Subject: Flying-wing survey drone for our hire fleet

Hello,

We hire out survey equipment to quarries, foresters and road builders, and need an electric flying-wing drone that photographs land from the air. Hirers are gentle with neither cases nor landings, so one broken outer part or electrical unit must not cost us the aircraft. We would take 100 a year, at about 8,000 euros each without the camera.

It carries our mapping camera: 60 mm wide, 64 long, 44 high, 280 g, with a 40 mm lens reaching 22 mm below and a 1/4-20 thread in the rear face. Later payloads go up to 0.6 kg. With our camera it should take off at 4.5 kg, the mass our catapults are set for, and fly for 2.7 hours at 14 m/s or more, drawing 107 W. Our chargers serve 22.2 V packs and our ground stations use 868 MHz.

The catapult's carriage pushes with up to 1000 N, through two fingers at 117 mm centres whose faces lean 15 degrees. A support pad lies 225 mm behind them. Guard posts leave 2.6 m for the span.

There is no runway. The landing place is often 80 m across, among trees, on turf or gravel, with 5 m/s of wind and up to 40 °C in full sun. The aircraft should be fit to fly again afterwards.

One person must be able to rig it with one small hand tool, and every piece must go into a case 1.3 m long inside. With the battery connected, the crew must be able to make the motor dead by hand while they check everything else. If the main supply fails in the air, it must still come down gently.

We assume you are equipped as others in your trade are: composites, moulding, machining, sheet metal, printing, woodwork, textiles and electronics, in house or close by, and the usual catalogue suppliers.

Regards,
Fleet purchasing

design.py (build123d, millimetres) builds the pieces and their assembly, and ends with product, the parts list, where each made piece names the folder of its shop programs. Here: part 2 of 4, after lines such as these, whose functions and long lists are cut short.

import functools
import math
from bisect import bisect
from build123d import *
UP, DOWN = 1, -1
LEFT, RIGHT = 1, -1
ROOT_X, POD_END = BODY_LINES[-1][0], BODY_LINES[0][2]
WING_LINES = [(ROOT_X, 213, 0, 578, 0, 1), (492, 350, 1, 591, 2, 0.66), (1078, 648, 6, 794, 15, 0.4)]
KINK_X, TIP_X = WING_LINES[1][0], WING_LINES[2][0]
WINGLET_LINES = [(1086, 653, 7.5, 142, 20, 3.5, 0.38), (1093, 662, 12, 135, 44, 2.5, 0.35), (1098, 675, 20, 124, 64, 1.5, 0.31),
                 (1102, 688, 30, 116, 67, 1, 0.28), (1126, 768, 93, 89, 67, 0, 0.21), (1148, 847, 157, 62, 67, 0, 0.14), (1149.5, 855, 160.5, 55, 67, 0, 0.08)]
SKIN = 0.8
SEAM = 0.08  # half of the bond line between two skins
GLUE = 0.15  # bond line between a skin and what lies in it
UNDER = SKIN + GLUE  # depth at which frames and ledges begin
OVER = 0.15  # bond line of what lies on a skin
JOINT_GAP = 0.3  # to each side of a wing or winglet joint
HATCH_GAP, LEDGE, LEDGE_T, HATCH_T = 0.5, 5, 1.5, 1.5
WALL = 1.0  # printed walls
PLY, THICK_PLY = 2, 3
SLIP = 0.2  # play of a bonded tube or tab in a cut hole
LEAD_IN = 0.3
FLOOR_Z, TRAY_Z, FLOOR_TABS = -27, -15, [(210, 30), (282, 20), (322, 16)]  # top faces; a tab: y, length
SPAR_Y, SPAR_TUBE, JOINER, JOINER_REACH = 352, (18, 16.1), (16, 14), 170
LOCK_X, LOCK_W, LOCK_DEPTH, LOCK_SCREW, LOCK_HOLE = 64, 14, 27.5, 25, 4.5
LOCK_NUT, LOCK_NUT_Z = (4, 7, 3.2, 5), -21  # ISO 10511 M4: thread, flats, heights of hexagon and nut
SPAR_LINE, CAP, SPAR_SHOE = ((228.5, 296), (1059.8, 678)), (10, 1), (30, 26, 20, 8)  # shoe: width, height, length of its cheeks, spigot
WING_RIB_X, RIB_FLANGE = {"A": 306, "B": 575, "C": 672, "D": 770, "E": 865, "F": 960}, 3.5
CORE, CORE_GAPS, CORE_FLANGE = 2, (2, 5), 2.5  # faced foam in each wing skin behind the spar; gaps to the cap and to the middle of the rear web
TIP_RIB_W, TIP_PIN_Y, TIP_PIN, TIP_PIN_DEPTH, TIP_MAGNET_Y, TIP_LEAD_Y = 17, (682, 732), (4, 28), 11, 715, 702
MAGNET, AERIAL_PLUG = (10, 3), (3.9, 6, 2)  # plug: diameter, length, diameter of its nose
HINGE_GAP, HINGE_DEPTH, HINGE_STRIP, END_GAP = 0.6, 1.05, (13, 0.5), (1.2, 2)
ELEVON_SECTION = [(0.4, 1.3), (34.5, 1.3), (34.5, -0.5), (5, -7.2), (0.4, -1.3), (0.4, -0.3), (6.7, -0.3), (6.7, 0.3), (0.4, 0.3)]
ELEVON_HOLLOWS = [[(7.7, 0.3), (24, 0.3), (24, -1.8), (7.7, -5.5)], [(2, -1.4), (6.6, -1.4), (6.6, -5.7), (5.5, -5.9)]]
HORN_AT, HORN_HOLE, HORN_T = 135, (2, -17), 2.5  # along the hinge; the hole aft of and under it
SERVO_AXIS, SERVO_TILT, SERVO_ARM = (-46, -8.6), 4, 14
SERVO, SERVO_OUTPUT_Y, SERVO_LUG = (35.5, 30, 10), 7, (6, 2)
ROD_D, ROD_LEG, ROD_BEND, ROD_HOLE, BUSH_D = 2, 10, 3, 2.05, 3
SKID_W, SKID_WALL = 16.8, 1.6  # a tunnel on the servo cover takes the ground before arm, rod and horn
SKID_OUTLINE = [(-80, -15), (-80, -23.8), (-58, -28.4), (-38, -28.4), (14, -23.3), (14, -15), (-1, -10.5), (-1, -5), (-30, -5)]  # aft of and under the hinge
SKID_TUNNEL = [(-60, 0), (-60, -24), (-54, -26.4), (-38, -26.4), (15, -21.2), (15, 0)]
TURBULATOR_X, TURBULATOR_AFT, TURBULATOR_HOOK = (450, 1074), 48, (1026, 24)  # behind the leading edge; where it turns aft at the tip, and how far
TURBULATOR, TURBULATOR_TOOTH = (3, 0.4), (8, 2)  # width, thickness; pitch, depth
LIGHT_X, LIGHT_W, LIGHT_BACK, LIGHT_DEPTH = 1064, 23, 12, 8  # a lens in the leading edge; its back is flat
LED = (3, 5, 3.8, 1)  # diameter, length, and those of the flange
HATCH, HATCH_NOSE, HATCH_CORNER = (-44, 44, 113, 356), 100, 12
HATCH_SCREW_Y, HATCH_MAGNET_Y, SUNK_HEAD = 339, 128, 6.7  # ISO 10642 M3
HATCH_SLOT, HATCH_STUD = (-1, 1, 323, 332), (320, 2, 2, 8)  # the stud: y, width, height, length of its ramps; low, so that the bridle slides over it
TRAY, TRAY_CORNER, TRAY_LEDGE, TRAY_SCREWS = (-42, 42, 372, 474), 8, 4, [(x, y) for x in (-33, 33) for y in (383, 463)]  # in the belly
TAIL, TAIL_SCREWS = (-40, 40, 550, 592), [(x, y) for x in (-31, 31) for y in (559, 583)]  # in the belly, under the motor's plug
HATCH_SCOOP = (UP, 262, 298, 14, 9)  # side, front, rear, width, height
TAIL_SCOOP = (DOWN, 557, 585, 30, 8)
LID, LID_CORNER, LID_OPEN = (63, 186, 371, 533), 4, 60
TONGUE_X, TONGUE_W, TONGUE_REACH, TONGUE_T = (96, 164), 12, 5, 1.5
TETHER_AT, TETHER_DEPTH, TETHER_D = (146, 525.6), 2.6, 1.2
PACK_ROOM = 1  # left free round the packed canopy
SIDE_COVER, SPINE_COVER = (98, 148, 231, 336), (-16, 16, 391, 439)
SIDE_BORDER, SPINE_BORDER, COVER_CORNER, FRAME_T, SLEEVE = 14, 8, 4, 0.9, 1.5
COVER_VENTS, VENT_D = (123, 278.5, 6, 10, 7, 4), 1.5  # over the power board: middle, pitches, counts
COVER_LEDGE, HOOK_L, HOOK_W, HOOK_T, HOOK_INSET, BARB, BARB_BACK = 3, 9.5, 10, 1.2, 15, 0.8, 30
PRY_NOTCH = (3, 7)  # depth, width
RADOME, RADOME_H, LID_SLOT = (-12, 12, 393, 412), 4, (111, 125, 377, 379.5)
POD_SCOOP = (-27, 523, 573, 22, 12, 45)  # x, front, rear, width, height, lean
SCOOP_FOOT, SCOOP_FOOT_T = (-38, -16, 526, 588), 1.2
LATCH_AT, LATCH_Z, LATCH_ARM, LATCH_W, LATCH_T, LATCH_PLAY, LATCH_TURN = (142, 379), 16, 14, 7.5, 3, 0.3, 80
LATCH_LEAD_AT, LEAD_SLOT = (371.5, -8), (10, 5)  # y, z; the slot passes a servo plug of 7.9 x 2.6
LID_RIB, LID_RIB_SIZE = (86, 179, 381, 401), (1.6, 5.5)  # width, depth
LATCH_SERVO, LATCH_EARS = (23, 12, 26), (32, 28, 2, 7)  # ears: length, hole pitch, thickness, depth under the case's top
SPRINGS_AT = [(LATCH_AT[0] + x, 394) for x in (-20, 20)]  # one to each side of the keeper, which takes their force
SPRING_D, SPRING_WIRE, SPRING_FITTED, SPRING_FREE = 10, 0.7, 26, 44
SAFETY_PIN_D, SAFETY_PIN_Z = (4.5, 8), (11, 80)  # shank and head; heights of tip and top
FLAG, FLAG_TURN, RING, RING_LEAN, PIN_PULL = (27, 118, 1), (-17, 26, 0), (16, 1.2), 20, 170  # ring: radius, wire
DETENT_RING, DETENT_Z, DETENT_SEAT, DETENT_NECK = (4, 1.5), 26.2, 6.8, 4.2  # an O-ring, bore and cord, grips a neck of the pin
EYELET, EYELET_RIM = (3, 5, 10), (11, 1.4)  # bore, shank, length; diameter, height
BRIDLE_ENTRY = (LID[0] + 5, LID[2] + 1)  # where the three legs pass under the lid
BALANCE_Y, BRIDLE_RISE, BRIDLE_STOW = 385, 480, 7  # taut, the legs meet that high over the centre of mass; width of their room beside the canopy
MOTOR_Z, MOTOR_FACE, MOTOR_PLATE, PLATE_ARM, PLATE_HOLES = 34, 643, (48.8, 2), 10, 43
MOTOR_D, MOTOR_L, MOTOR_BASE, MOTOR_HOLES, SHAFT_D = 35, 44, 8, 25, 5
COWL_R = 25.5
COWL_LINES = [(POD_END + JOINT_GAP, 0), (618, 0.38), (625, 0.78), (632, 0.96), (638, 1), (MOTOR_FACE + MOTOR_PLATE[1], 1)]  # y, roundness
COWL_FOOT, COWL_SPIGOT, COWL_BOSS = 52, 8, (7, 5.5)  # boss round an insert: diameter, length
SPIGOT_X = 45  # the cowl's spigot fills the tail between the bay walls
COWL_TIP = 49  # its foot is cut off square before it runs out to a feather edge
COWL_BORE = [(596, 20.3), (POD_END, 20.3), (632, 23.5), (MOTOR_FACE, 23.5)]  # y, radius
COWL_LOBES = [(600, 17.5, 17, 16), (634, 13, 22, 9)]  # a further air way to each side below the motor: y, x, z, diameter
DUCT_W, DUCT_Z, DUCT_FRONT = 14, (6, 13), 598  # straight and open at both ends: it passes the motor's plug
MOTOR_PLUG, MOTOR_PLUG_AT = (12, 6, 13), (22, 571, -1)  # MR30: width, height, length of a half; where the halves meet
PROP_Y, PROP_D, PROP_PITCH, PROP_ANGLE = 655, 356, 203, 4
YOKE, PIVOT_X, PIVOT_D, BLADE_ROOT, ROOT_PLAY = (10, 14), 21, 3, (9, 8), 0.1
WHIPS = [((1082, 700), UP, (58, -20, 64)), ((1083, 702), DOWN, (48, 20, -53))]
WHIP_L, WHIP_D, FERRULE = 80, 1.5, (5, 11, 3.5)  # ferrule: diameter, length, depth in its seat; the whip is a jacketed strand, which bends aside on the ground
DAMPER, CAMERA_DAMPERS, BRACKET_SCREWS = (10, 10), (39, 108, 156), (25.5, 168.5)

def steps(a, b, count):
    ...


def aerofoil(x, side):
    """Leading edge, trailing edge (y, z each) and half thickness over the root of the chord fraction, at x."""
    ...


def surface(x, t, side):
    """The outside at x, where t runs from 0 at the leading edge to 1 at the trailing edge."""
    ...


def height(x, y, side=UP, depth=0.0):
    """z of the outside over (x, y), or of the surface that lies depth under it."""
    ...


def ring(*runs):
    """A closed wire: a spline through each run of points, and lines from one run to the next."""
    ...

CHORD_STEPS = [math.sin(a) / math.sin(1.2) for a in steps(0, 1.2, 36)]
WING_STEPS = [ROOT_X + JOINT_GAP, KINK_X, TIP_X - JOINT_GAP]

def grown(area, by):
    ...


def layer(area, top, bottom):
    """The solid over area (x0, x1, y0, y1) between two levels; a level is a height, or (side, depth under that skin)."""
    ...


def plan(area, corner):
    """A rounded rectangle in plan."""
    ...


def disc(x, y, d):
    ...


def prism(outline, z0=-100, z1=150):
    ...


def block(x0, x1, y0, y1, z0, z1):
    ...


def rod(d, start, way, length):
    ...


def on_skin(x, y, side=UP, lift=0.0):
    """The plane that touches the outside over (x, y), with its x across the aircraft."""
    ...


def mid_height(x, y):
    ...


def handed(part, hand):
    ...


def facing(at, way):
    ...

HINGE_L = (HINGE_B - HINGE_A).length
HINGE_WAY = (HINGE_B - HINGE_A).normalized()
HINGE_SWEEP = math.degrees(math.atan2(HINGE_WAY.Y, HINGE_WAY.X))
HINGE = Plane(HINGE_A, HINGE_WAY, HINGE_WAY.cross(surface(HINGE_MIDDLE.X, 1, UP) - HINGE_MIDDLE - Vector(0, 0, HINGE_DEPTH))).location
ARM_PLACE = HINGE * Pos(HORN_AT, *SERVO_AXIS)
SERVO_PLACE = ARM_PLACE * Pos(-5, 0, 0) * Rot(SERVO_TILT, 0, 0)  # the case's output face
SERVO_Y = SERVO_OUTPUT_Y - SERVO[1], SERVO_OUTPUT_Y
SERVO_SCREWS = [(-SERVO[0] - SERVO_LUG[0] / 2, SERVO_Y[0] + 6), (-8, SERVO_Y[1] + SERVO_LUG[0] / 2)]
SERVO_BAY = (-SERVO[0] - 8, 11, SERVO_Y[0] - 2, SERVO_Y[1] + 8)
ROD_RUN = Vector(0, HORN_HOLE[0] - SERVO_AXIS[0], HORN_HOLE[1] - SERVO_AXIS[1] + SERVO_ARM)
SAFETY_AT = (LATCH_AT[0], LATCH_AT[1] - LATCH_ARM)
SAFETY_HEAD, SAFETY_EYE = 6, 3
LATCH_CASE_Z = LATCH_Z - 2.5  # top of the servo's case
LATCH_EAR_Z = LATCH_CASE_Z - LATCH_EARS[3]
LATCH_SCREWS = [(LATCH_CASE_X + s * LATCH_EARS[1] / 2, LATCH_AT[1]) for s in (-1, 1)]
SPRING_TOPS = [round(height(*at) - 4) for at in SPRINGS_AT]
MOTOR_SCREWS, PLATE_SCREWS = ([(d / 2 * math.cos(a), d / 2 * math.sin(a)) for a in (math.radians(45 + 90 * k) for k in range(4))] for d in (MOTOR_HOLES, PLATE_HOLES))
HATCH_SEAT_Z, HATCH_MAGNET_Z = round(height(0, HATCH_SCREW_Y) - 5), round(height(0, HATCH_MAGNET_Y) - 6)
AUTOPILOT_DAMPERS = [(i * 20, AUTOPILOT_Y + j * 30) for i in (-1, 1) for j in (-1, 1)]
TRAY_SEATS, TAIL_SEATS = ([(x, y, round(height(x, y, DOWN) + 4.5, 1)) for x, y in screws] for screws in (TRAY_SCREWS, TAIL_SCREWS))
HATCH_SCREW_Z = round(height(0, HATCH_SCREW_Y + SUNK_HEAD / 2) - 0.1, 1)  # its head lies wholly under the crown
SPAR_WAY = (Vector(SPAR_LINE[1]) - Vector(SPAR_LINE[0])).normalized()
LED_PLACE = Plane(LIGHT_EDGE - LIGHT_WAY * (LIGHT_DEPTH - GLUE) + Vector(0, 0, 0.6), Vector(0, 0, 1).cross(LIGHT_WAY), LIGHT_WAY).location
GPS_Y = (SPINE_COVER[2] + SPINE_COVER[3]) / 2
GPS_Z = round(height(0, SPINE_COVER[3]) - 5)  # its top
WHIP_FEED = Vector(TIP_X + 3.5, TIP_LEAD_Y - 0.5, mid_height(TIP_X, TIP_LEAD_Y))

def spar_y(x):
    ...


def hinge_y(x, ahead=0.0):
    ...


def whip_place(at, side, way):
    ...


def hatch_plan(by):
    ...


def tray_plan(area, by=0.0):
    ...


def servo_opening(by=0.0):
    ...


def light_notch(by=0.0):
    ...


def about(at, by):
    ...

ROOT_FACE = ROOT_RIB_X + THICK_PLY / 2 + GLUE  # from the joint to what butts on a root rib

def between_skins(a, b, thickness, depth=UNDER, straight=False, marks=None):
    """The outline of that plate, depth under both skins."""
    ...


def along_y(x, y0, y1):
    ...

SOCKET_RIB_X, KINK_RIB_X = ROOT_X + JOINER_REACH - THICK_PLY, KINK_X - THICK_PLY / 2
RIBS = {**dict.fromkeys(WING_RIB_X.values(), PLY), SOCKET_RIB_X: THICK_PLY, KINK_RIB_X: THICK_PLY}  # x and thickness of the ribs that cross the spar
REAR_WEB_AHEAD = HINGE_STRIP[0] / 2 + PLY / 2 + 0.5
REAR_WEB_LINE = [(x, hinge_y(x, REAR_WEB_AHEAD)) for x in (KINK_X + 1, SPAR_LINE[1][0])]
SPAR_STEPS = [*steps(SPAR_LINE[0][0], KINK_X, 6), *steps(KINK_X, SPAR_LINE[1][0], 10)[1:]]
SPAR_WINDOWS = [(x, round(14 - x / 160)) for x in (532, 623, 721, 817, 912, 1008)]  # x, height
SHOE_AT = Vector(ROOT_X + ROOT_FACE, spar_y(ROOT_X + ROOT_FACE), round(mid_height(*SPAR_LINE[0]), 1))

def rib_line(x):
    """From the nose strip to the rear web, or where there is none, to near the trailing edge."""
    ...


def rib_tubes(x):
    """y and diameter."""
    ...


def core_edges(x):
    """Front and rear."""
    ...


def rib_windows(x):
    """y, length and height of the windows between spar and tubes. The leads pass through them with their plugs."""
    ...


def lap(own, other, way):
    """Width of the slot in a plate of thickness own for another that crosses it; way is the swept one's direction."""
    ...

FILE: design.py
def make_rib(x):
    """Half-lapped over the spar web, notched for the caps and the cores, and with its tail let into the rear web."""
    line, thickness, spar = rib_line(x), RIBS[x], spar_y(x)
    notch = lap(thickness, CAP[0], SPAR_WAY)
    with BuildPart() as part:
        with BuildSketch():
            add(between_skins(*line, thickness))
            with Locations((-line[0][1], 0)):
                front, rear = spar + notch / 2, core_edges(x + thickness / 2)[1] + 2 * SLIP
                with Locations((front, 0)):
                    add(plan((0, rear - front, -40, 40), 1) - Pos(-1, 0) * between_skins(*along_y(x, front - 1, rear + 1), thickness, UNDER + CORE + GLUE), mode=Mode.SUBTRACT)
                with Locations((spar, mid_height(x, spar) + SLIP / 2)):
                    Rectangle(lap(thickness, THICK_PLY, SPAR_WAY), 40, align=(Align.CENTER, Align.MAX), mode=Mode.SUBTRACT)
                for side in (UP, DOWN):
                    floor = min(side * height(x, spar + s * notch / 2, side, UNDER + CAP[1] + SLIP) for s in (-1, 1))
                    with Locations((spar, side * (floor + 5))):
                        Rectangle(notch, 10, mode=Mode.SUBTRACT)
                if x > KINK_X:
                    with Locations((tail := hinge_y(x, REAR_WEB_AHEAD), mid_height(x, tail) + SLIP / 2)):
                        Rectangle(lap(thickness, PLY, HINGE_WAY), 40, align=(Align.CENTER, Align.MAX), mode=Mode.SUBTRACT)
                for y, d in rib_tubes(x):
                    with Locations((y, 0)):
                        Circle((d + SLIP) / 2, mode=Mode.SUBTRACT)
                for y, length, high in rib_windows(x):
                    with Locations((y, mid_height(x, y))):
                        SlotOverall(length, high, mode=Mode.SUBTRACT)
        extrude(amount=thickness / 2, both=True)
    return part.part


def make_wing_rib(letter):
    return make_rib(WING_RIB_X[letter])


def make_socket_rib():
    return make_rib(SOCKET_RIB_X)


def make_kink_rib():
    return make_rib(KINK_RIB_X)


def make_spar_web():
    """The joiner socket is bonded through it, between the caps, and its root sits in a shoe on the root rib: these two take the wing's moment, 210 N each at 45 N m."""
    along = lambda x: (x - SPAR_STEPS[0]) / SPAR_WAY.X
    radius, skew = (SPAR_TUBE[0] + SLIP) / 2, THICK_PLY * SPAR_WAY.X / SPAR_WAY.Y
    with BuildPart() as part:
        with BuildSketch():
            add(between_skins(*SPAR_LINE, THICK_PLY, UNDER + CAP[1] + GLUE, True, [along(x) for x in SPAR_STEPS]))
            with Locations(((SPAR_Y - SPAR_LINE[0][1]) / SPAR_WAY.Y, 0)):
                Rectangle(skew, 2 * radius, mode=Mode.SUBTRACT)
                with GridLocations(skew, 0, 2, 1):
                    Ellipse(radius / SPAR_WAY.Y, radius, mode=Mode.SUBTRACT)
            for x, thickness in RIBS.items():
                with Locations((along(x), mid_height(x, spar_y(x)))):
                    Rectangle(lap(THICK_PLY, thickness, SPAR_WAY), 40, align=(Align.CENTER, Align.MIN), mode=Mode.SUBTRACT)
            for x, high in SPAR_WINDOWS:
                with Locations((along(x), mid_height(x, spar_y(x)))):
                    SlotOverall(44, high, mode=Mode.SUBTRACT)
        extrude(amount=THICK_PLY / 2, both=True)
    return part.part


def make_spar_shoe():
    """On the root rib's face, with a spigot in the rib and a cheek to each side of the spar web."""
    width, high, cheek, spigot = SPAR_SHOE
    swept, gap = Rot(0, 0, math.degrees(math.atan2(SPAR_WAY.Y, SPAR_WAY.X))), THICK_PLY + SLIP
    with BuildPart() as part:
        add(swept * block(0, cheek + 3, -gap / 2 - 1.6, gap / 2 + 1.6, -high / 2, high / 2))
        add(block(-3, 0, -width, width, -high, high), mode=Mode.SUBTRACT)
        add(block(0, 2, -width / 2, width / 2, -high / 2, high / 2))
        add(swept * block((SPAR_LINE[0][0] - SHOE_AT.X) / SPAR_WAY.X - GLUE, 2 * cheek, -gap / 2, gap / 2, -high, high), mode=Mode.SUBTRACT)
        add(rod(spigot, (0, 0, 0), (-1, 0, 0), THICK_PLY))
        chamfer(part.faces().sort_by(Axis.X)[0].edges(), 2 * LEAD_IN)
    return part.part


def make_rear_web():
    with BuildPart() as part:
        with BuildSketch():
            add(between_skins(*REAR_WEB_LINE, PLY))
            for x in [x for x in RIBS if x > KINK_X]:
                tail = (x, hinge_y(x, REAR_WEB_AHEAD))
                with Locations((math.dist(REAR_WEB_LINE[0], tail), mid_height(*tail))):
                    Rectangle(lap(PLY, RIBS[x], HINGE_WAY), 20, align=(Align.CENTER, Align.MIN), mode=Mode.SUBTRACT)
        extrude(amount=PLY / 2, both=True)
    return part.part


def make_spar_cap(side, hand):
    corner = lambda x, s, depth: Vector(x, y := spar_y(x) + s * CAP[0] / 2 / SPAR_WAY.X, height(x, y, side, UNDER + depth))
    with BuildPart() as part:
        add(Solid.make_loft([Wire.make_polygon([corner(x, -1, 0), corner(x, 1, 0), corner(x, 1, CAP[1]), corner(x, -1, CAP[1])]) for x in SPAR_STEPS], ruled=True))
    return handed(part.part, hand)


@functools.cache
def wing_core(side):
    """Bonded in a skin from the spar to the rear web, where the skin is flattest. As a sandwich the skin stays smooth when it warms
    and grows against caps and ribs. It is cut out round the servo frame."""
    root, tip = ROOT_X + ROOT_FACE, TIP_X - JOINT_GAP - TIP_RIB_W - GLUE
    run = lambda x, depth: [Vector(x, y := surface(x, t, side).Y, height(x, y, side, depth)) for t in CHORD_STEPS[8:-2]]
    with BuildPart() as part:
        add(Solid.make_loft([ring(run(x, UNDER), run(x, UNDER + CORE)[::-1]) for x in WING_STEPS], ruled=True))
        with BuildSketch():
            Polygon(*((x, core_edges(x)[k]) for x, k in ((root, 0), (tip, 0), (tip, 1), (KINK_X, 1), (root, 1))), align=None)
        extrude(amount=40, both=True, mode=Mode.INTERSECT)
        add(SERVO_PLACE * prism(plan(grown(SERVO_BAY, 2.2), 5.6), -25, 25), mode=Mode.SUBTRACT)
    return part.part


def make_wing_core(side, hand):
    return handed(wing_core(side), hand)


def make_turbulator(hand=LEFT):
    """Zigzag tape on the upper skin, ahead of the elevon."""
    (x0, x1), (turn, hook_back), (width, thick), (pitch, tooth) = TURBULATOR_X, TURBULATOR_HOOK, TURBULATOR, TURBULATOR_TOOTH

    def section(k, x):
        y = surface(x, 0, UP).Y + TURBULATOR_AFT + hook_back * (max(x - turn, 0) / (x1 - turn)) ** 3 + tooth * (k % 2 - 0.5)
        return Wire.make_polygon([Vector(x, y + s * width / 2, height(x, y + s * width / 2) + 0.05 + lift) for s, lift in ((-1, 0), (1, 0), (1, thick), (-1, thick))])

    with BuildPart() as part:
        add(Solid.make_loft([section(k, x) for k, x in enumerate(steps(x0, x1, round(2 * (x1 - x0) / pitch)))], ruled=True))
    return handed(part.part, hand)


def make_tube(size, length, lead_in=0.0):
    with BuildPart() as part:
        with BuildSketch():
            Circle(size[0] / 2)
            Circle(size[1] / 2, mode=Mode.SUBTRACT)
        extrude(amount=length)
        if lead_in:
            chamfer(part.edges().filter_by(GeomType.CIRCLE).group_by(SortBy.RADIUS)[-1], lead_in)
    return part.part


def make_spar_tube():
    with BuildPart() as part:
        with BuildSketch(Plane.YZ):
            Circle(SPAR_TUBE[0] / 2)
            Circle(SPAR_TUBE[1] / 2, mode=Mode.SUBTRACT)
        extrude(amount=ROOT_X - JOINT_GAP, both=True)
        add([rod(LOCK_HOLE, (s * LOCK_X, 0, 0), (0, 0, -1), SPAR_TUBE[0]) for s in (-1, 1)], mode=Mode.SUBTRACT)
    return part.part


def make_joiner():
    """About the wing joint, with the hole for the lock screw."""
    with BuildPart() as part:
        add(facing((-JOINER_REACH, 0, 0), (1, 0, 0)) * make_tube(JOINER, 2 * JOINER_REACH, 2 * LEAD_IN))
        add(rod(LOCK_HOLE, (LOCK_X - ROOT_X, 0, 0), (0, 0, -1), JOINER[0]), mode=Mode.SUBTRACT)
    return part.part


def make_lock_block():
    """Bonded round the spar tube; its set screw, reached from the belly, passes a captive lock nut into the joiner and its plug, and holds the wing in shear."""
    with BuildPart() as part:
        with BuildSketch(Plane.YZ):
            Circle(SPAR_TUBE[0] / 2 + 2)
            Rectangle(12, LOCK_DEPTH, align=(Align.CENTER, Align.MAX))
            Circle((SPAR_TUBE[0] + SLIP) / 2, mode=Mode.SUBTRACT)
        extrude(amount=LOCK_W / 2, both=True)
        add(rod(LOCK_HOLE, (0, 0, 0), (0, 0, -1), LOCK_DEPTH), mode=Mode.SUBTRACT)
        half = (LOCK_NUT[1] + SLIP) / 2
        add(block(-half, half, -10, 4.2, LOCK_NUT_Z, LOCK_NUT_Z + LOCK_NUT[3] + SLIP), mode=Mode.SUBTRACT)  # the nut slides in from the front, and is bonded there
    return part.part


def make_joiner_plug():
    """Bonded in the joiner's inner end, with the seat for the lock screw."""
    with BuildPart() as part:
        Cylinder((JOINER[1] - SLIP) / 2, 2 * (LOCK_X - ROOT_X + JOINER_REACH), rotation=(0, 90, 0))
        chamfer(part.edges().filter_by(GeomType.CIRCLE), 2 * LEAD_IN)
        add(rod(LOCK_HOLE, (0, 0, LOCK_SCREW - LOCK_DEPTH), (0, 0, -1), JOINER[0]), mode=Mode.SUBTRACT)
    return part.part


def make_plug(size, nose):
    """z points to the joint. One half has the nose, the other takes it; both have a lead-in."""
    with BuildPart() as part:
        Box(*size, align=(Align.CENTER, Align.CENTER, Align.MAX))
        play = 0 if nose else 2 * SLIP
        with BuildSketch():
            Rectangle(size[0] - 3 + play, size[1] - 3 + play)
        extrude(amount=6 if nose else -6, mode=Mode.ADD if nose else Mode.SUBTRACT)
        end = part.faces().sort_by(Axis.Z)[-1]
        chamfer(end.edges() if nose else end.inner_wires()[0].edges(), 2 * LEAD_IN)
    return part.part


# Wing tips


def tip_bores():
    """Seats of the two pins, the magnets and the aerial lead, across the winglet joint."""
    at = lambda y, reach: (TIP_X - reach, y, mid_height(TIP_X, y))
    return [*(rod(TIP_PIN[0] + SLIP, at(y, TIP_PIN[1] - TIP_PIN_DEPTH + 1), (1, 0, 0), TIP_PIN[1] + 1) for y in TIP_PIN_Y),
            rod(MAGNET[0] + SLIP, at(TIP_MAGNET_Y, MAGNET[1]), (1, 0, 0), 2 * MAGNET[1]),
            rod(4, at(TIP_LEAD_Y, TIP_RIB_W + 2), (1, 0, 0), TIP_RIB_W + 9)]


@functools.cache
def tip_rib():
    def section(x):
        front, _, rear, _, _ = aerofoil(x, UP)
        ys = [front + 5 + (rear - front - 20) * t * t for t in steps(0.1, 1, 14)]
        return ring(*([Vector(x, y, height(x, y, side, UNDER)) for y in ys[::side]] for side in (UP, DOWN)))

    with BuildPart() as part:
        add(Solid.make_loft([section(x) for x in (TIP_X - JOINT_GAP - TIP_RIB_W, TIP_X - JOINT_GAP)], ruled=True))
        add(tip_bores(), mode=Mode.SUBTRACT)
        add([prism(plan((TIP_X - TIP_RIB_W + 2, TIP_X - 6, y0, y1), 2)) for y0, y1 in ((660, 675), (708, 725), (739, 766))], mode=Mode.SUBTRACT)
        add([prism(light_notch()), LED_PLACE * rod(LED[2] + 1, (0, 0, 2), (0, 0, -1), 12)], mode=Mode.SUBTRACT)
    return part.part


def make_tip_rib(hand=LEFT):
    return handed(tip_rib(), hand)


def make_light_lens(hand=LEFT):
    """Flush in the leading edge. Its back lies on z = 0, with a seat for the diode."""
    section = lambda x: ring([surface(x, t, UP) for t in steps(0, 0.4, 12)], [surface(x, t, DOWN) for t in steps(0.4, 0, 12)])
    with BuildPart() as part:
        add(LED_PLACE.inverse() * Solid.make_loft([section(x) for x in (LIGHT_X - LIGHT_W, TIP_X)], ruled=True))
        add(LED_PLACE.inverse() * prism(light_notch(-GLUE)), mode=Mode.INTERSECT)
        add([rod(d + SLIP, (0, 0, 0), (0, 0, 1), length + 0.1) for d, length in (LED[:2], LED[2:])], mode=Mode.SUBTRACT)
    return handed(part.part, hand)


def make_led():
    with BuildPart() as part:
        add([rod(d, (0, 0, 0), (0, 0, 1), length) for d, length in (LED[:2], LED[2:])])
        fillet(part.edges().sort_by(Axis.Z)[-1], 0.45 * LED[0])
    return part.part


def winglet_section(row, wall=0.0):
    x, y, z, chord, cant, washout, size = row
    halves = [aerofoil(ROOT_X, side)[4] for side in (UP, DOWN)]
    up = Vector(-math.sin(math.radians(cant)), 0, math.cos(math.radians(cant)))
    point = lambda t, k: Vector(x, y + chord * t * t, z) + up * (chord * t * t * math.tan(math.radians(washout)) + (1 - 2 * k) * (size * (halves[k](t) - SEAM) + 0.55 * t * t - wall))
    ts = steps(0.3, 0.84, 8) if wall else steps(0, 1, 16)
    return ring([point(t, 0) for t in ts], [point(t, 1) for t in ts[::-1]])


@functools.cache
def winglet():
    _, front, z0, rear, z1, size = WING_LINES[2]
    root = (TIP_X + JOINT_GAP, front, z0, rear - front, 0, math.degrees(math.atan2(z1 - z0, rear - front)), size)
    blend = lambda a, b, f: tuple(u + (v - u) * f for u, v in zip(a, b))
    bend = [root, *WINGLET_LINES[:4]]
    with BuildPart() as part:
        add(Solid.make_loft([winglet_section(row) for row in bend]))
        add(Solid.make_loft([winglet_section(row) for row in WINGLET_LINES[3:]], ruled=True))
        room = [blend(*WINGLET_LINES[:2], 0.2), *WINGLET_LINES[1:5], blend(*WINGLET_LINES[4:6], 0.75)]
        bosses = [rod(2 * TIP_PIN[0], (TIP_X, y, mid_height(TIP_X, y)), (1, 0, 0), TIP_PIN_DEPTH + 1.5) for y in TIP_PIN_Y]
        add(Solid.make_loft([winglet_section(row, WALL + 0.5 * (k < 4)) for k, row in enumerate(room)], ruled=True).cut(*bosses), mode=Mode.SUBTRACT)
        add(tip_bores(), mode=Mode.SUBTRACT)
        add(rod(4, (TIP_X, TIP_LEAD_Y, mid_height(TIP_X, TIP_LEAD_Y)), (1, 0, 0.2), 12), mode=Mode.SUBTRACT)  # lets the powder out
    return part.part


def make_left_winglet():
    with BuildPart() as part:
        add(winglet())
        add([whip_place(*whip) * rod(FERRULE[0] + SLIP, (0, 0, -FERRULE[2]), (0, 0, 1), FERRULE[1] + 1) for whip in WHIPS], mode=Mode.SUBTRACT)
        add(rod(2, WHIP_FEED - Vector(0, 0, 4.5), (0, 0, 1), 11.5), mode=Mode.SUBTRACT)  # way from the plug to both whips
    return part.part


def make_right_winglet():
    return handed(winglet(), RIGHT)


def make_aerial_connector(nose):
    """z points to the joint. The winglet's half has the nose, the wing's half takes it."""
    d, length, pin = AERIAL_PLUG
    with BuildPart() as part:
        Cylinder(d / 2, length, align=(Align.CENTER, Align.CENTER, Align.MAX))
        with BuildSketch():
            Circle((pin + (0 if nose else SLIP)) / 2)
        extrude(amount=4 if nose else -4, mode=Mode.ADD if nose else Mode.SUBTRACT)
    return part.part


def make_whip():
    with BuildPart() as part:
        add(rod(FERRULE[0], (0, 0, -FERRULE[2]), (0, 0, 1), FERRULE[1]))
        add(rod(WHIP_D, (0, 0, 0), (0, 0, 1), WHIP_L))
    return part.part


# Elevons and their drives; x runs along the hinge


def make_elevon(hand=LEFT):
    slant = math.tan(math.radians(HINGE_SWEEP))
    with BuildPart() as part:
        with BuildSketch(Plane.YZ.offset(-20)):
            Polygon(*ELEVON_SECTION[::-1], align=None)
            for hollow in ELEVON_HOLLOWS:
                Polygon(*hollow[::-1], align=None, mode=Mode.SUBTRACT)
        extrude(amount=HINGE_L + 40)
        with BuildSketch():
            Polygon((0, 0), (HINGE_L, 0), (HINGE_L + 40 * slant, 40), (40 * slant, 40), align=None)
        extrude(amount=10, both=True, mode=Mode.INTERSECT)
    return handed(part.part, hand)


def make_hinge_strip():
    with BuildPart() as part:
        Box(HINGE_L - 10, *HINGE_STRIP)
    return part.part


def make_horn():
    (y1, z1), (y0, z0) = ELEVON_SECTION[2:4]
    under = lambda y, depth: (y, z0 + (z1 - z0) * (y - y0) / (y1 - y0) - 0.1 - depth)
    with BuildPart() as part:
        with BuildSketch(Plane.YZ):
            Polygon(under(y0 + 1, 0), under(y0 + 1, 1.2), under(26, 1.2), under(26, 0), align=None)
        extrude(amount=7, both=True)
        with BuildSketch(Plane.YZ):
            with Locations(HORN_HOLE):
                Circle(3)
            Polygon(under(y0 + 1, 0.6), (HORN_HOLE[0] - 2, HORN_HOLE[1] + 2), (HORN_HOLE[0] + 1.4, HORN_HOLE[1] - 2.6), under(24, 0.6), align=None)
            with Locations(HORN_HOLE):
                Circle((BUSH_D + SLIP) / 2, mode=Mode.SUBTRACT)
        extrude(amount=HORN_T / 2, both=True)
    return part.part


ROD_X = HORN_T / 2 + ROD_BEND + 0.3  # the rod's shank beside arm and horn


def make_pushrod():
    """Hard-drawn wire."""
    with BuildPart() as part:
        with BuildLine():
            FilletPolyline((ROD_X - ROD_LEG, 0), (ROD_X, 0), (ROD_X, ROD_RUN.length), (ROD_X - ROD_LEG, ROD_RUN.length), radius=ROD_BEND)
        with BuildSketch(Plane.YZ.offset(ROD_X - ROD_LEG)):
            Circle(ROD_D / 2)
        sweep()
    return part.part


def make_wing_servo_case():
    with BuildPart() as part:
        add(block(-SERVO[0], 0, *SERVO_Y, -SERVO[2] / 2, SERVO[2] / 2))
        fillet(part.edges().filter_by(Axis.X), 1)
        with BuildSketch():
            with Locations(*SERVO_SCREWS):
                Rectangle(SERVO_LUG[0], SERVO_LUG[0])
                Circle(1.2, mode=Mode.SUBTRACT)
        extrude(amount=SERVO_LUG[1] / 2, both=True)
        add(rod(5.1, (0, 0, 0), (-1, 0, 0), 6), mode=Mode.SUBTRACT)
    return part.part


def make_wing_servo_output():
    with BuildPart() as part:
        with BuildSketch(Plane.YZ):
            Circle(3.6)
            Polygon((-3.5, 0), (-2.6, -SERVO_ARM), (2.6, -SERVO_ARM), (3.5, 0), align=None)
            with Locations((0, -SERVO_ARM)):
                Circle(2.6)
                Circle(ROD_HOLE / 2, mode=Mode.SUBTRACT)
        extrude(amount=HORN_T / 2, both=True)
        add(rod(5, (0, 0, 0), (-1, 0, 0), 10.9))
    return part.part


SERVO_AREA = grown((*[SERVO_PLACE.position.X - 12] * 2, *[SERVO_PLACE.position.Y - 8] * 2), 48)
SERVO_SEAT = -10  # where the screws' heads bear on the cover


@functools.cache
def servo_frame():
    x0, x1, y0, y1 = SERVO_BAY
    with BuildPart() as local:
        extrude(plan(grown(SERVO_BAY, 1.6), 5), amount=16, both=True)
        extrude(plan(grown(SERVO_BAY, -0.6), 3.4), amount=16, both=True, mode=Mode.SUBTRACT)
        for x, y in SERVO_SCREWS:
            add(block(*((x0 - 1, x + 2.8) if x < -SERVO[0] else (x - 3, x + 3)), *((y - 3, y + 3) if x < -SERVO[0] else (y - 2.8, y1 + 1)), SERVO_LUG[1] / 2, 16))
            add(rod(1.7, (x, y, 0), (0, 0, 1), 17), mode=Mode.SUBTRACT)
        with BuildSketch(Plane.YZ.offset(x0 - 3)):  # way for the lead and its plug
            with Locations((y1 - 12, 0)):
                RectangleRounded(*LEAD_SLOT, 1.5)
        extrude(amount=6, mode=Mode.SUBTRACT)
    with BuildPart() as part:
        add(SERVO_PLACE * local.part)
        add(layer(SERVO_AREA, (UP, UNDER), (DOWN, UNDER + 0.1)), mode=Mode.INTERSECT)
    return part.part


def make_servo_frame(hand=LEFT):
    return handed(servo_frame(), hand)


@functools.cache
def servo_cover():
    """With a skid round arm, rod and horn. Its walls stand on the skin under servo frame and rear web, and clear the elevon at full throw."""
    place = HINGE * Pos(HORN_AT, 0, 0)
    area = about(tuple(ARM_PLACE.position)[:2], 66)
    with BuildPart() as skid:
        with BuildSketch(Plane.YZ):
            Polygon(*SKID_OUTLINE, align=None)
        extrude(amount=SKID_W / 2, both=True)
        chamfer([edge for edge in skid.edges() if abs(edge.center().X) > 1 and edge.center().Z < SKID_OUTLINE[1][1]], 0.8)
    with BuildPart() as tunnel:
        with BuildSketch(Plane.YZ):
            Polygon(*SKID_TUNNEL, align=None)
        extrude(amount=SKID_W / 2 - SKID_WALL, both=True)
    with BuildPart() as part:
        add(place * skid.part)
        add(layer(area, 40, (DOWN, -0.05)).cut(prism(servo_opening(-0.3))), mode=Mode.SUBTRACT)
        add(layer(grown(area, 1), 41, (DOWN, WALL / 2)), mode=Mode.SUBTRACT)
        add(layer(SERVO_AREA, (DOWN, WALL), (DOWN, 0)).intersect(prism(servo_opening())).solids())
        for x, y in SERVO_SCREWS:
            add(SERVO_PLACE * rod(5, (x, y, SERVO_SEAT), (0, 0, 1), -SERVO_SEAT - SERVO_LUG[1] / 2))
            add([SERVO_PLACE * rod(d, (x, y, z), (0, 0, -1), 16) for d, z in ((2.5, 0), (4.5, SERVO_SEAT))], mode=Mode.SUBTRACT)
        add(place * tunnel.part, mode=Mode.SUBTRACT)
    return part.part


def make_servo_cover(hand=LEFT):
    return handed(servo_cover(), hand)




def flush_plate(area, outline, inner, side=UP):
    """A hatch that lies flush on its ledge, thicker inside it."""
    rebate = layer(grown(area, 3), (side, UNDER - 0.05), (side, 5)).cut(prism(inner))
    return layer(grown(area, 2), (side, 0), (side, HATCH_T)).intersect(prism(outline)).solids()[0].cut(rebate)


def scoop(size, wall=0.0):
    """A hatch's air scoop, or with wall its passage."""
    side, front, rear, width, mouth = size

    def section(y, high):
        z, half = height(0, y, side), width / 2 - wall
        foot = z - side * (4 if wall else 1.2)
        arch = [Vector(half * math.cos(a), y, z + side * (0.4 - wall + (high - 0.4) * math.sin(a) ** 0.6)) for a in steps(0, math.pi - 1e-9, 10)]
        return ring(arch, [Vector(-half, y, foot)], [Vector(half, y, foot)])

    return Solid.make_loft([section(front - wall, mouth), section(rear - 6 * wall, 2 + wall)], ruled=True)


def make_front_hatch():
    """The right bridle leg sweeps over its rear: the screw is sunk, and the stud is a ramp from every side."""
    stud_y, stud_w, stud_h, ramp = HATCH_STUD
    with BuildPart() as part:
        add(flush_plate(HATCH, hatch_plan(0), hatch_plan(-LEDGE - 0.5)))
        add(scoop(HATCH_SCOOP))
        add(scoop(HATCH_SCOOP, WALL), mode=Mode.SUBTRACT)
        add(on_skin(0, stud_y, lift=-0.5).location * Solid.make_cone(ramp / 2 + stud_w / 2, stud_w / 2, stud_h + 0.5))
        add(prism(plan(HATCH_SLOT, 0.9)), mode=Mode.SUBTRACT)
        for y, z, d in ((HATCH_SCREW_Y, HATCH_SEAT_Z, 9.4), (HATCH_MAGNET_Y, HATCH_MAGNET_Z + 0.1, MAGNET[0] + 3)):
            add(layer(grown((0, 0, y, y), 8), (UP, 0.6), z).intersect(prism(disc(0, y, d))).solids())
        add(rod(MAGNET[0] + SLIP, (0, HATCH_MAGNET_Y, HATCH_MAGNET_Z), (0, 0, 1), MAGNET[1] + 0.1), mode=Mode.SUBTRACT)
        with Locations((0, HATCH_SCREW_Y, HATCH_SCREW_Z + SLIP / 2)):
            CounterSinkHole(1.7, (SUNK_HEAD + SLIP) / 2, 8, 90)
    return part.part

def make_hatch_ledge():
    """Bonded under the hatch's rim, with a tongue for the screw and a tongue for the magnet."""
    with BuildPart() as part:
        add(layer(grown(HATCH, LEDGE + 2), (UP, UNDER), (UP, UNDER + LEDGE_T)))
        add(prism(hatch_plan(LEDGE)), mode=Mode.INTERSECT)
        add(prism(hatch_plan(-LEDGE)), mode=Mode.SUBTRACT)
        for y, z, d, y0, y1 in ((HATCH_SCREW_Y, HATCH_SEAT_Z, 8.6, HATCH[3] - LEDGE, HATCH[3] - 1), (HATCH_MAGNET_Y, HATCH_MAGNET_Z, MAGNET[0] + 3, HATCH[2] + 1, HATCH[2] + LEDGE)):
            add(layer((-5, 5, y0 + 0.3, y1 - 0.3), (UP, UNDER + 0.6), z - 9))
            add(prism(plan((-4.5, 4.5, min(y - 5, y0 + 1), max(y + 5, y1 - 1)), 2), z - 8.5, z - 5))
            add(rod(d, (0, y, z - 6), (0, 0, 1), 6))
        add(rod(4, (0, HATCH_SCREW_Y, HATCH_SEAT_Z), (0, 0, -1), 9), mode=Mode.SUBTRACT)
        add(rod(MAGNET[0] + SLIP, (0, HATCH_MAGNET_Y, HATCH_MAGNET_Z), (0, 0, -1), MAGNET[1]), mode=Mode.SUBTRACT)
    return part.part


def belly_post(outline, area, top):
    return layer(grown(area, 3), top, (DOWN, 0.6)).intersect(prism(outline)).solids()


def belly_hatch(area, seats):
    """Flush in the belly, on four sunk screws."""
    with BuildPart() as part:
        add(flush_plate(area, tray_plan(area), tray_plan(area, -TRAY_LEDGE - 0.5), DOWN))
        for x, y, z in seats:
            add(belly_post(disc(x, y, 8.6), about((x, y), 5), z))
            add([rod(3.4, (x, y, z), (0, 0, -1), 8), rod(6.2, (x, y, z - 2), (0, 0, -1), 8)], mode=Mode.SUBTRACT)
    return part.part


def make_avionics_tray():
    """The autopilot comes out on it, and uncovers its plugs and the aft bridle knot."""
    with BuildPart() as part:
        add(belly_hatch(TRAY, TRAY_SEATS))
        for at in AUTOPILOT_DAMPERS:
            add(belly_post(disc(*at, DAMPER[0]), about(at, 5), TRAY_Z))
    return part.part


def make_tail_hatch():
    """The motor's plug is mated outside the opening and taped on the pad. The scoop feeds the motor with air."""
    x, y, z = MOTOR_PLUG_AT
    pad_area = (x - 5, x + 10, y - 4, y + 4)
    with BuildPart() as part:
        add(belly_hatch(TAIL, TAIL_SEATS))
        add(scoop(TAIL_SCOOP))
        add(scoop(TAIL_SCOOP, WALL), mode=Mode.SUBTRACT)
        add(belly_post(plan(pad_area, 1), pad_area, z - MOTOR_PLUG[1] / 2))
    return part.part


def make_belly_ledge(area, seats):
    """Bonded inside the belly round a hatch, with a boss for each screw."""
    with BuildPart() as part:
        add(layer(grown(area, LEDGE + 2), (DOWN, UNDER + LEDGE_T), (DOWN, UNDER)))
        add(prism(tray_plan(area, LEDGE)), mode=Mode.INTERSECT)
        add(prism(tray_plan(area, -TRAY_LEDGE)), mode=Mode.SUBTRACT)
        for x, y, z in seats:
            across = lambda a, b: sorted(math.copysign(u, x) for u in (a, b))
            add(layer((*across(area[1] - TRAY_LEDGE + 0.4, area[1] + 1), y - 3.5, y + 3.5), z + 4, (DOWN, UNDER + 0.6)))
            add(block(*across(abs(x), area[1]), y - 3, y + 3, z + 0.5, z + 4.5))
            add(rod(8.6, (x, y, z), (0, 0, 1), 5.5))
            add(rod(4, (x, y, z), (0, 0, 1), 6), mode=Mode.SUBTRACT)
    return part.part


COVER_TOP = -OVER - FRAME_T
COVER_SEAT = COVER_TOP + WALL + 0.15


def hook_places(area):
    """Where a cover's hooks catch under its frame; x points outward. Two on each long side, or on a small cover one at each end."""
    x0, x1, y0, y1 = grown(area, -COVER_LEDGE)
    ends = [((x0 + x1) / 2, y, turn) for y, turn in ((y0, -90), (y1, 90))]
    flanks = [(x, y, turn) for x, turn in ((x0, 180), (x1, 0)) for y in (y0 + HOOK_INSET, y1 - HOOK_INSET)]
    return [Pos(x, y, round(height(x, y) - HOOK_L, 1)) * Rot(0, 0, turn) for x, y, turn in (flanks if y1 - y0 > 4 * HOOK_INSET else ends)]


def hook():
    """The barb has a lead-in, and a sloping back that lets go when a blade prises the cover."""
    back = lambda x: (x, -x * math.tan(math.radians(BARB_BACK)) - 0.05)
    with BuildPart() as part:
        with BuildSketch(Plane.XZ):
            Polygon((-SLIP - HOOK_T, -3.5), (-SLIP, -3.5), (BARB, -1.2), back(BARB), back(-SLIP), (-SLIP, 2 * HOOK_L), (-SLIP - HOOK_T, 2 * HOOK_L), align=None)
        extrude(amount=HOOK_W / 2, both=True)
    return part.part


def pry_notch(area, depth, corner):
    """Beside an aft hook, through the cover's edge and the ledge: a blade gets under the cover there."""
    y = area[3] - (2 * HOOK_INSET if area[3] - area[2] > 4 * HOOK_INSET else HOOK_W)
    return prism(plan((area[1] - depth, area[1] + 0.4, y - PRY_NOTCH[1] / 2, y + PRY_NOTCH[1] / 2), corner))


def hung(area, shape, depth):
    """A shape at each hook's place, cut off at depth under the outside."""
    above = layer(grown(area, 4), 100, (UP, depth))
    return [(place * shape).cut(above) for place in hook_places(area)]


@functools.cache
def cover_frame(area, border):
    """Laps over the skin, and reaches through it with a ledge for the cover and a skirt for each hook."""
    edge = lambda by: prism(plan(grown(area, by), max(COVER_CORNER + min(by, 8), 1.5)))
    with BuildPart() as part:
        add(layer(grown(area, border + 2), (UP, COVER_TOP), (UP, COVER_SEAT + 1.2)))
        add(edge(border), mode=Mode.INTERSECT)
        add(layer(grown(area, border + 3), (UP, -OVER), (UP, 4)).cut(edge(SLEEVE)), mode=Mode.SUBTRACT)
        add(layer(grown(area, 3), (UP, -4), (UP, COVER_SEAT)).intersect(edge(0)).solids(), mode=Mode.SUBTRACT)
        add(hung(area, block(-1, 2, -HOOK_W / 2 - 1, HOOK_W / 2 + 1, 0, 2 * HOOK_L), COVER_SEAT + 0.6))
        add([edge(-COVER_LEDGE), pry_notch(area, 2 * COVER_LEDGE, 0.3)], mode=Mode.SUBTRACT)
    return part.part


@functools.cache
def cover(area):
    with BuildPart() as part:
        add(layer(grown(area, 2), (UP, COVER_TOP), (UP, COVER_TOP + WALL)))
        add(prism(plan(grown(area, -0.3), COVER_CORNER - 0.3)), mode=Mode.INTERSECT)
        add(pry_notch(area, PRY_NOTCH[0], 0.6), mode=Mode.SUBTRACT)
        add(hung(area, hook(), COVER_TOP + WALL / 2))
    return part.part


def make_side_frame(hand=LEFT):
    return handed(cover_frame(SIDE_COVER, SIDE_BORDER), hand)


def make_left_cover():
    x, y, *grid = COVER_VENTS
    with BuildPart() as part:
        add(cover(SIDE_COVER))
        with BuildSketch():
            with Locations((x, y)):
                with GridLocations(*grid):
                    Circle(VENT_D / 2)
        extrude(amount=60, mode=Mode.SUBTRACT)
    return part.part


def make_right_cover():
    return handed(cover(SIDE_COVER), RIGHT)


def make_spine_frame():
    return cover_frame(SPINE_COVER, SPINE_BORDER)


def make_spine_cover():
    with BuildPart() as part:
        add(cover(SPINE_COVER))
        outline = lambda by, z: Pos(0, 0, z) * plan(grown(RADOME, -by), 3).face().outer_wire()
        crown = height(0, RADOME[2]) + RADOME_H
        add(Solid.make_loft([outline(0, crown - 9), outline(2, crown)], ruled=True).cut(layer(grown(RADOME, 3), (UP, COVER_TOP + WALL / 2), 0)))  # the block over the receiver's aerial
        for y in (GPS_Y - 14, GPS_Y + 14):
            add(layer((-8, 8, y - 2, y + 2), (UP, COVER_TOP + 0.5), GPS_Z))  # pads for the satellite receiver
    return part.part


# Parachute bay


def lid_tongue():
    """About the lid's rear edge; it reaches under the ledge behind it."""
    top = -UNDER - LEDGE_T - 0.25
    with BuildPart() as part:
        with BuildSketch(Plane.YZ):
            Polygon((-8, top - TONGUE_T), (TONGUE_REACH, top - TONGUE_T), (TONGUE_REACH, top - 0.6), (TONGUE_REACH - 1.5, top), (-1, top), (-1, -0.5), (-8, -0.5), align=None)
        extrude(amount=TONGUE_W / 2, both=True)
    return part.part


def make_parachute_lid():
    """Two tongues and the latch hold it. Let go, it tilts up, leaves with the air and draws the pilot chute out by its tether."""
    x, y = LATCH_AT
    post, seat = y + LATCH_ARM + LATCH_W / 2 + 0.75, LATCH_Z - LATCH_PLAY
    with BuildPart() as part:
        add(flush_plate(LID, plan(LID, LID_CORNER), plan(grown(LID, -LEDGE - 0.5), 2)))
        add([on_skin(u, LID[3]).location * lid_tongue() for u in TONGUE_X])
        add(layer((x - 4.5, x + 4.5, post, post + 3), (UP, 0.7), seat - 2.7))  # keeper, with a ramp for the latch to each side
        with BuildSketch(Plane.XZ.offset(-post - 1)):
            with Locations((x, seat)):
                Polygon((-4.4, -2.6), (4.4, -2.6), (4.4, -0.8), (2, 0), (-2, 0), (-4.4, -0.8), align=None)
        extrude(amount=LATCH_W + 1)
        add(layer(grown(LID_RIB, 2), (UP, 0.8), (UP, LID_RIB_SIZE[1])).intersect(prism(plan(LID_RIB, 4))).solids()[0].cut(prism(plan(grown(LID_RIB, -LID_RIB_SIZE[0]), 2.4))))  # stiffens the front edge
        for at, top in zip(SPRINGS_AT, SPRING_TOPS):
            add(layer(about(at, 8), (UP, 0.6), top).intersect(prism(disc(*at, SPRING_D + 2))).solids())
            add(rod(SPRING_D - 3, (*at, top + 1), (0, 0, -1), 3))  # spigot for a spring
        add(on_skin(*TETHER_AT).location * block(-2, 2, -2.1, 2.1, -TETHER_DEPTH - 2.1, -0.7))  # eye for the tether
        add(on_skin(*TETHER_AT).location * rod(TETHER_D + 0.6, (-3, 0, -TETHER_DEPTH), (1, 0, 0), 6), mode=Mode.SUBTRACT)
        add([prism(disc(*BRIDLE_ENTRY, 9)), prism(plan(LID_SLOT, 1))], mode=Mode.SUBTRACT)
    return part.part


TUB = (LID[0] + LEDGE, LID[1] - LEDGE, LID[2] - 3, LID[3] - 10)  # inside its walls
LATCH_BAY = (SPRINGS_AT[0][0] - SPRING_D / 2 - 1, *TUB[1:3], LATCH_AT[1] + LATCH_ARM + 9)
CANOPY_FRONT = LID[2] + LEDGE
WALL_TOP = LID_RIB_SIZE[1] + 0.5  # depth of the walls under the lid's rib


def canopy_plan(by=0.0, stow=0.0):
    """Behind and beside the latch's bay; stow leaves out the bridle's lane."""
    x0, x1, y0, y1 = grown((TUB[0] + stow, TUB[1], CANOPY_FRONT, TUB[3]), by)
    x, y = LATCH_BAY[0] - WALL + by, LATCH_BAY[3] + WALL - by
    with BuildSketch(mode=Mode.PRIVATE) as outline:
        Polygon((x0, y0), (x, y0), (x, y), (x1, y), (x1, y1), (x0, y1), align=None)
        fillet(outline.vertices(), 4)
    return outline.sketch


def make_parachute_tub():
    """With the lid's ledge, a wall between latch and canopy, the latch servo's posts, the springs' cups and the safety pin's two bearings."""
    x, y = LATCH_AT
    floor, rim = (DOWN, UNDER + WALL), (UP, UNDER + LEDGE_T)
    post = lambda outline, area, top: layer(grown(area, 2), top, (DOWN, UNDER + WALL / 2)).intersect(prism(outline)).solids()
    with BuildPart() as part:
        add(layer(grown(LID, 10), (UP, UNDER), (DOWN, UNDER)))
        add(prism(plan(grown(LID, 6.5), LID_CORNER + 6.5)), mode=Mode.INTERSECT)
        with BuildSketch(mode=Mode.PRIVATE) as walls:
            add(plan((*grown(TUB, WALL)[:2], CANOPY_FRONT - WALL, TUB[3] + WALL), 5))
            add(plan(grown(LATCH_BAY, WALL), 3))
        add(layer(grown(LID, 11), rim, -60).cut(prism(walls.sketch)), mode=Mode.SUBTRACT)
        add(layer(grown(LID, 12), (UP, UNDER + LEDGE_T + 0.2), floor).intersect(prism(plan(LATCH_BAY, 2))).solids(), mode=Mode.SUBTRACT)
        add(layer(grown(LID, 4), 80, floor).intersect(prism(canopy_plan())).solids(), mode=Mode.SUBTRACT)
        add(layer(grown(LID, 3), 80, (UP, WALL_TOP)).intersect(prism(plan(grown(LID, -LEDGE + 0.3), 2))).solids(), mode=Mode.SUBTRACT)
        add([block(u - TONGUE_W / 2 - 1, u + TONGUE_W / 2 + 1, LID[3] - LEDGE - 1, LID[3] + HATCH_GAP, 0, 80) for u in TONGUE_X], mode=Mode.SUBTRACT)  # the tongues swing here
        for u, v in LATCH_SCREWS:
            area = (u - 2.3, u + 2.3, v - 3, v + 3)
            add(post(plan(area, 1), area, LATCH_EAR_Z))
            add(rod(1.7, (u, v, LATCH_EAR_Z), (0, 0, -1), 8), mode=Mode.SUBTRACT)
        for at, top in zip(SPRINGS_AT, SPRING_TOPS):
            add(post(disc(*at, SPRING_D + 3), about(at, 7), top - 8))
            add(rod(SPRING_D + 0.6, (*at, top), (0, 0, -1), SPRING_FITTED), mode=Mode.SUBTRACT)
        add(layer(grown((x, x, SAFETY_AT[1], SAFETY_AT[1]), 7), (UP, UNDER + 0.05), SAFETY_PIN_Z[0] - 2).intersect(prism(disc(*SAFETY_AT, DETENT_SEAT + 3))).solids())
        rib_area = (x - 2, x + 2, SAFETY_AT[1] - 2, TUB[2] - WALL / 3)
        add(post(plan(rib_area, 0.5), rib_area, SAFETY_PIN_Z[0] - 1))
        add(block(x - 19, x + 7, SAFETY_AT[1] - 6, LID[2], LATCH_Z - 0.6, LATCH_Z + LATCH_T + 0.6), mode=Mode.SUBTRACT)  # the latch's tail swings here
        add(block(x - 18, x + 22, LID[2] + 1.5, LID[2] + 8, LATCH_Z + 4, 80), mode=Mode.SUBTRACT)  # the servo drops in here
        add(rod(SAFETY_PIN_D[0] + 0.3, (*SAFETY_AT, SAFETY_PIN_Z[0]), (0, 0, 1), 30), mode=Mode.SUBTRACT)
        add(rod(DETENT_SEAT, (*SAFETY_AT, DETENT_Z - DETENT_RING[1] / 2), (0, 0, 1), 10), mode=Mode.SUBTRACT)  # the skin shuts the O-ring in
        add(prism(Pos(*BRIDLE_ENTRY) * Rot(0, 0, 60) * plan((-3.5, 14, -4.3, 4.3), 3.4), 25, 80), mode=Mode.SUBTRACT)  # open to the bay, so that the bridle comes free
        with BuildSketch(Plane.YZ.offset(LATCH_BAY[0] - 2 * WALL)):  # way for the servo's lead and its plug
            with Locations(LATCH_LEAD_AT):
                RectangleRounded(*LEAD_SLOT[::-1], 1.5)
        extrude(amount=4 * WALL, mode=Mode.SUBTRACT)
    return part.part


def make_parachute():
    """Packed by hand, to 0.25 g a cubic centimetre."""
    with BuildPart() as part:
        add(layer(grown(TUB, 2), (UP, HATCH_T + PACK_ROOM), (DOWN, UNDER + WALL + 0.1)))
        add(prism(canopy_plan(-PACK_ROOM, BRIDLE_STOW - PACK_ROOM)), mode=Mode.INTERSECT)
        add(layer((TUB[0], LATCH_BAY[0] + 6, LID[2], LID_RIB[3] + PACK_ROOM), 80, (UP, LID_RIB_SIZE[1] + PACK_ROOM)), mode=Mode.SUBTRACT)
    return part.part


def make_latch_servo_case():
    """About its output, with the case's top on z = 0."""
    length, width, high = LATCH_SERVO
    with BuildPart() as part:
        with Locations(((length - width) / 2, 0, 0)):
            Box(length, width, high, align=(Align.CENTER, Align.CENTER, Align.MAX))
        with BuildSketch(Plane.XY.offset(-LATCH_EARS[3])):
            with Locations(((length - width) / 2, 0)):
                Rectangle(LATCH_EARS[0], width - 1)
                with GridLocations(LATCH_EARS[1], 0, 2, 1):
                    Circle(1.2, mode=Mode.SUBTRACT)
        extrude(amount=LATCH_EARS[2])
        Hole(2.55, 6)
    return part.part


def make_latch_servo_output():
    """The spline with its two-armed horn: one arm is the latch, the other is drilled for the safety pin."""
    with BuildPart() as part:
        with BuildSketch():
            SlotCenterToCenter(2 * LATCH_ARM, LATCH_W, rotation=90)
            Circle(4.5)
            with Locations((0, -LATCH_ARM)):
                Circle((SAFETY_PIN_D[0] + 0.5) / 2, mode=Mode.SUBTRACT)
        extrude(amount=LATCH_T)
        add(rod(5, (0, 0, 1), (0, 0, -1), LATCH_Z - LATCH_CASE_Z + 6.9))
    return part.part


def make_lid_spring():
    return make_tube((SPRING_D, SPRING_D - 2 * SPRING_WIRE), SPRING_FITTED)


SAFETY_PIN_L = SAFETY_PIN_Z[1] - SAFETY_PIN_Z[0]


def safety_pin_profile():
    """Radius and height, from the tip."""
    shank, head = (d / 2 for d in SAFETY_PIN_D)
    neck, detent = SAFETY_PIN_L - SAFETY_HEAD, DETENT_Z - SAFETY_PIN_Z[0]
    waist = [(shank, detent - 1.3), (DETENT_NECK / 2, detent - 0.6), (DETENT_NECK / 2, detent + 0.6), (shank, detent + 1.3)]
    return [(shank - 1, 0), (shank, 1), *waist, (shank, neck - head + shank), (head, neck), (head, SAFETY_PIN_L)]


def make_safety_pin():
    with BuildPart() as part:
        with BuildSketch(Plane.XZ):
            Polygon((0, 0), *safety_pin_profile(), (0, SAFETY_PIN_L), align=None)
        revolve(axis=Axis.Z)
        add(rod(SAFETY_EYE, (0, -10, SAFETY_PIN_L - SAFETY_HEAD / 2), (0, 1, 0), 20), mode=Mode.SUBTRACT)
    return part.part


def make_flag_ring():
    with BuildPart() as part:
        Torus(RING[0], RING[1] / 2, rotation=(0, 90, 0))
    return part.part


def make_flag():
    with BuildPart() as part:
        with BuildSketch():
            with Locations((0, FLAG[1] / 2 - 7)):
                RectangleRounded(FLAG[0], FLAG[1], 2)
            Circle(1.5, mode=Mode.SUBTRACT)
        extrude(amount=FLAG[2])
    return part.part


def make_detent_ring():
    with BuildPart() as part:
        Torus(sum(DETENT_RING) / 2, DETENT_RING[1] / 2)
    return part.part


def make_eyelet():
    """Its rim lies on the skin, and its mouth is rounded, so that the cord touches no edge."""
    (bore, shank, length), (rim, high) = EYELET, EYELET_RIM
    with BuildPart() as part:
        with BuildSketch(Plane.XZ) as profile:
            Polygon((bore / 2, -length), (shank / 2, -length), (shank / 2, 0), (rim / 2, 0), (rim / 2, high), (bore / 2, high), align=None)
            mouth, edge = profile.vertices().group_by(Axis.Y)[-1].sort_by(Axis.X)
            fillet(mouth, 2.2)
            fillet(profile.vertices().sort_by_distance(edge)[0], 1.2)
        revolve(axis=Axis.Z)
    return part.part


# Motor pod and propeller


def cowl_section(y, roundness):
    def point(flat, angle):
        return flat * (1 - roundness) + Vector(COWL_R * math.sin(angle), 0, MOTOR_Z + COWL_R * math.cos(angle)) * roundness + Vector(0, y, 0)

    back = math.radians(140)
    top = [point(Vector(COWL_FOOT * u, 0, surface(COWL_FOOT * u, 1, UP).Z), back * u) for u in steps(-1, 1, 24)]
    belly = [point(Vector(-COWL_FOOT * u, 0, -SEAM - SKIN), math.pi + (math.pi - back - 0.05) * u) for u in steps(-1, 1, 8)]
    return ring(top, belly)


def make_pod_cowl():
    def spigot(y):  # bonded to both shells, so that it closes the tail as a bulkhead
        xs = steps(-SPIGOT_X, SPIGOT_X, 24)
        return ring([Vector(x, y, height(x, y, UP, UNDER + 0.1)) for x in xs], [Vector(x, y, height(x, y, DOWN, UNDER)) for x in xs[::-1]])

    (floor, roof), (boss_d, boss_l), end = DUCT_Z, COWL_BOSS, COWL_LINES[-1][0]
    duct = lambda by, y0, y1: Plane.XZ.offset(-y1) * prism(plan(grown((-DUCT_W / 2, DUCT_W / 2, floor, roof), by), 1 + by), 0, y1 - y0)
    with BuildPart() as part:
        add(Solid.make_loft([cowl_section(*row) for row in COWL_LINES]))
        add(block(-COWL_TIP, COWL_TIP, POD_END, PROP_Y, -10, 2 * MOTOR_Z), mode=Mode.INTERSECT)
        add(Solid.make_loft([spigot(y) for y in (POD_END - COWL_SPIGOT, POD_END + 1)], ruled=True))
        with BuildSketch(Plane.XY.offset(MOTOR_Z)):
            Polygon((0, COWL_BORE[0][0]), *(point[::-1] for point in COWL_BORE), (0, MOTOR_FACE), align=None)
        revolve(axis=Axis((0, 0, MOTOR_Z), (0, 1, 0)), mode=Mode.SUBTRACT)
        add([Solid.make_loft([Wire.make_circle(d / 2, Plane((s * x, y, z), z_dir=(0, 1, 0))) for y, x, z, d in COWL_LOBES], ruled=True) for s in (-1, 1)], mode=Mode.SUBTRACT)
        add(duct(1.2, DUCT_FRONT, end))  # its roof keeps the phase wires off the bell, and ends at the motor's fixed base
        add([duct(0, DUCT_FRONT, end), block(-DUCT_W / 2, DUCT_W / 2, MOTOR_FACE - MOTOR_BASE, end, floor + 2, MOTOR_Z)], mode=Mode.SUBTRACT)
        for x, z in PLATE_SCREWS:
            add(rod(boss_d, (x, MOTOR_FACE, MOTOR_Z + z), (0, -1, 0), boss_l))
            add(rod(3.5, (x, MOTOR_FACE, MOTOR_Z + z), (0, -1, 0), boss_l - 0.9), mode=Mode.SUBTRACT)
        add(rod(MOTOR_PLATE[0] + SLIP, (0, MOTOR_FACE, MOTOR_Z), (0, 1, 0), 2 * MOTOR_PLATE[1]), mode=Mode.SUBTRACT)  # centres the motor plate
    return part.part


def make_pod_scoop():
    x, front, rear, width, high, lean = POD_SCOOP
    place = Pos(x, 0, height(x, (front + rear) / 2)) * Rot(0, -lean, 0)
    section = lambda y, by, top: Plane.XZ.offset(-y) * plan((-width / 2 + by, width / 2 - by, -16 - by, top - by), 3 - by).face().outer_wire()
    with BuildPart() as part:
        add(place * Solid.make_loft([section(front, 0, high), section(rear, 0, high)], ruled=True))
        add(layer(grown(SCOOP_FOOT, 2), (UP, -OVER - SCOOP_FOOT_T), (UP, 1)).intersect(prism(plan(SCOOP_FOOT, 3))).solids())
        add(place * Solid.make_loft([section(front - 1, 1.5, high), section(rear - 1.5, 1.5, high)], ruled=True), mode=Mode.SUBTRACT)
        add(layer((x - 26, x + 24, front - 4, SCOOP_FOOT[3] + 4), (UP, -OVER), -20), mode=Mode.SUBTRACT)
    return part.part


def make_motor_plate():
    """Its four arms end on the cowl's pilot, and the cooling air leaves between them. It comes off with the motor on it."""
    with BuildPart() as part:
        with BuildSketch():
            for turn in (-45, 45):
                Rectangle(2 * MOTOR_PLATE[0], PLATE_ARM, rotation=turn)
            Circle(MOTOR_PLATE[0] / 2, mode=Mode.INTERSECT)
            Circle(MOTOR_HOLES / 2 - 3)
            Circle(5, mode=Mode.SUBTRACT)
            with Locations(*MOTOR_SCREWS):
                Circle(1.7, mode=Mode.SUBTRACT)
            with Locations(*PLATE_SCREWS):
                Circle(1.35, mode=Mode.SUBTRACT)
        extrude(amount=MOTOR_PLATE[1])
    return part.part


def make_motor_stator():
    """The mounting face lies on z = 0; base and windings reach to -z."""
    with BuildPart() as part:
        add(rod(MOTOR_D, (0, 0, 0), (0, 0, -1), MOTOR_BASE))
        add(rod(28, (0, 0, 0), (0, 0, -1), MOTOR_L - 5))
        Hole(SHAFT_D / 2 + 0.03, MOTOR_L)
        with Locations(*MOTOR_SCREWS):
            Hole(1.5, 6)
        with PolarLocations(MOTOR_HOLES / 2, 4):
            Hole(2.5, MOTOR_BASE)
    return part.part


YOKE_Z = PROP_Y - YOKE[0] / 2 - MOTOR_FACE  # from the motor's face to the yoke's seat
SHAFT_FLAT = 2
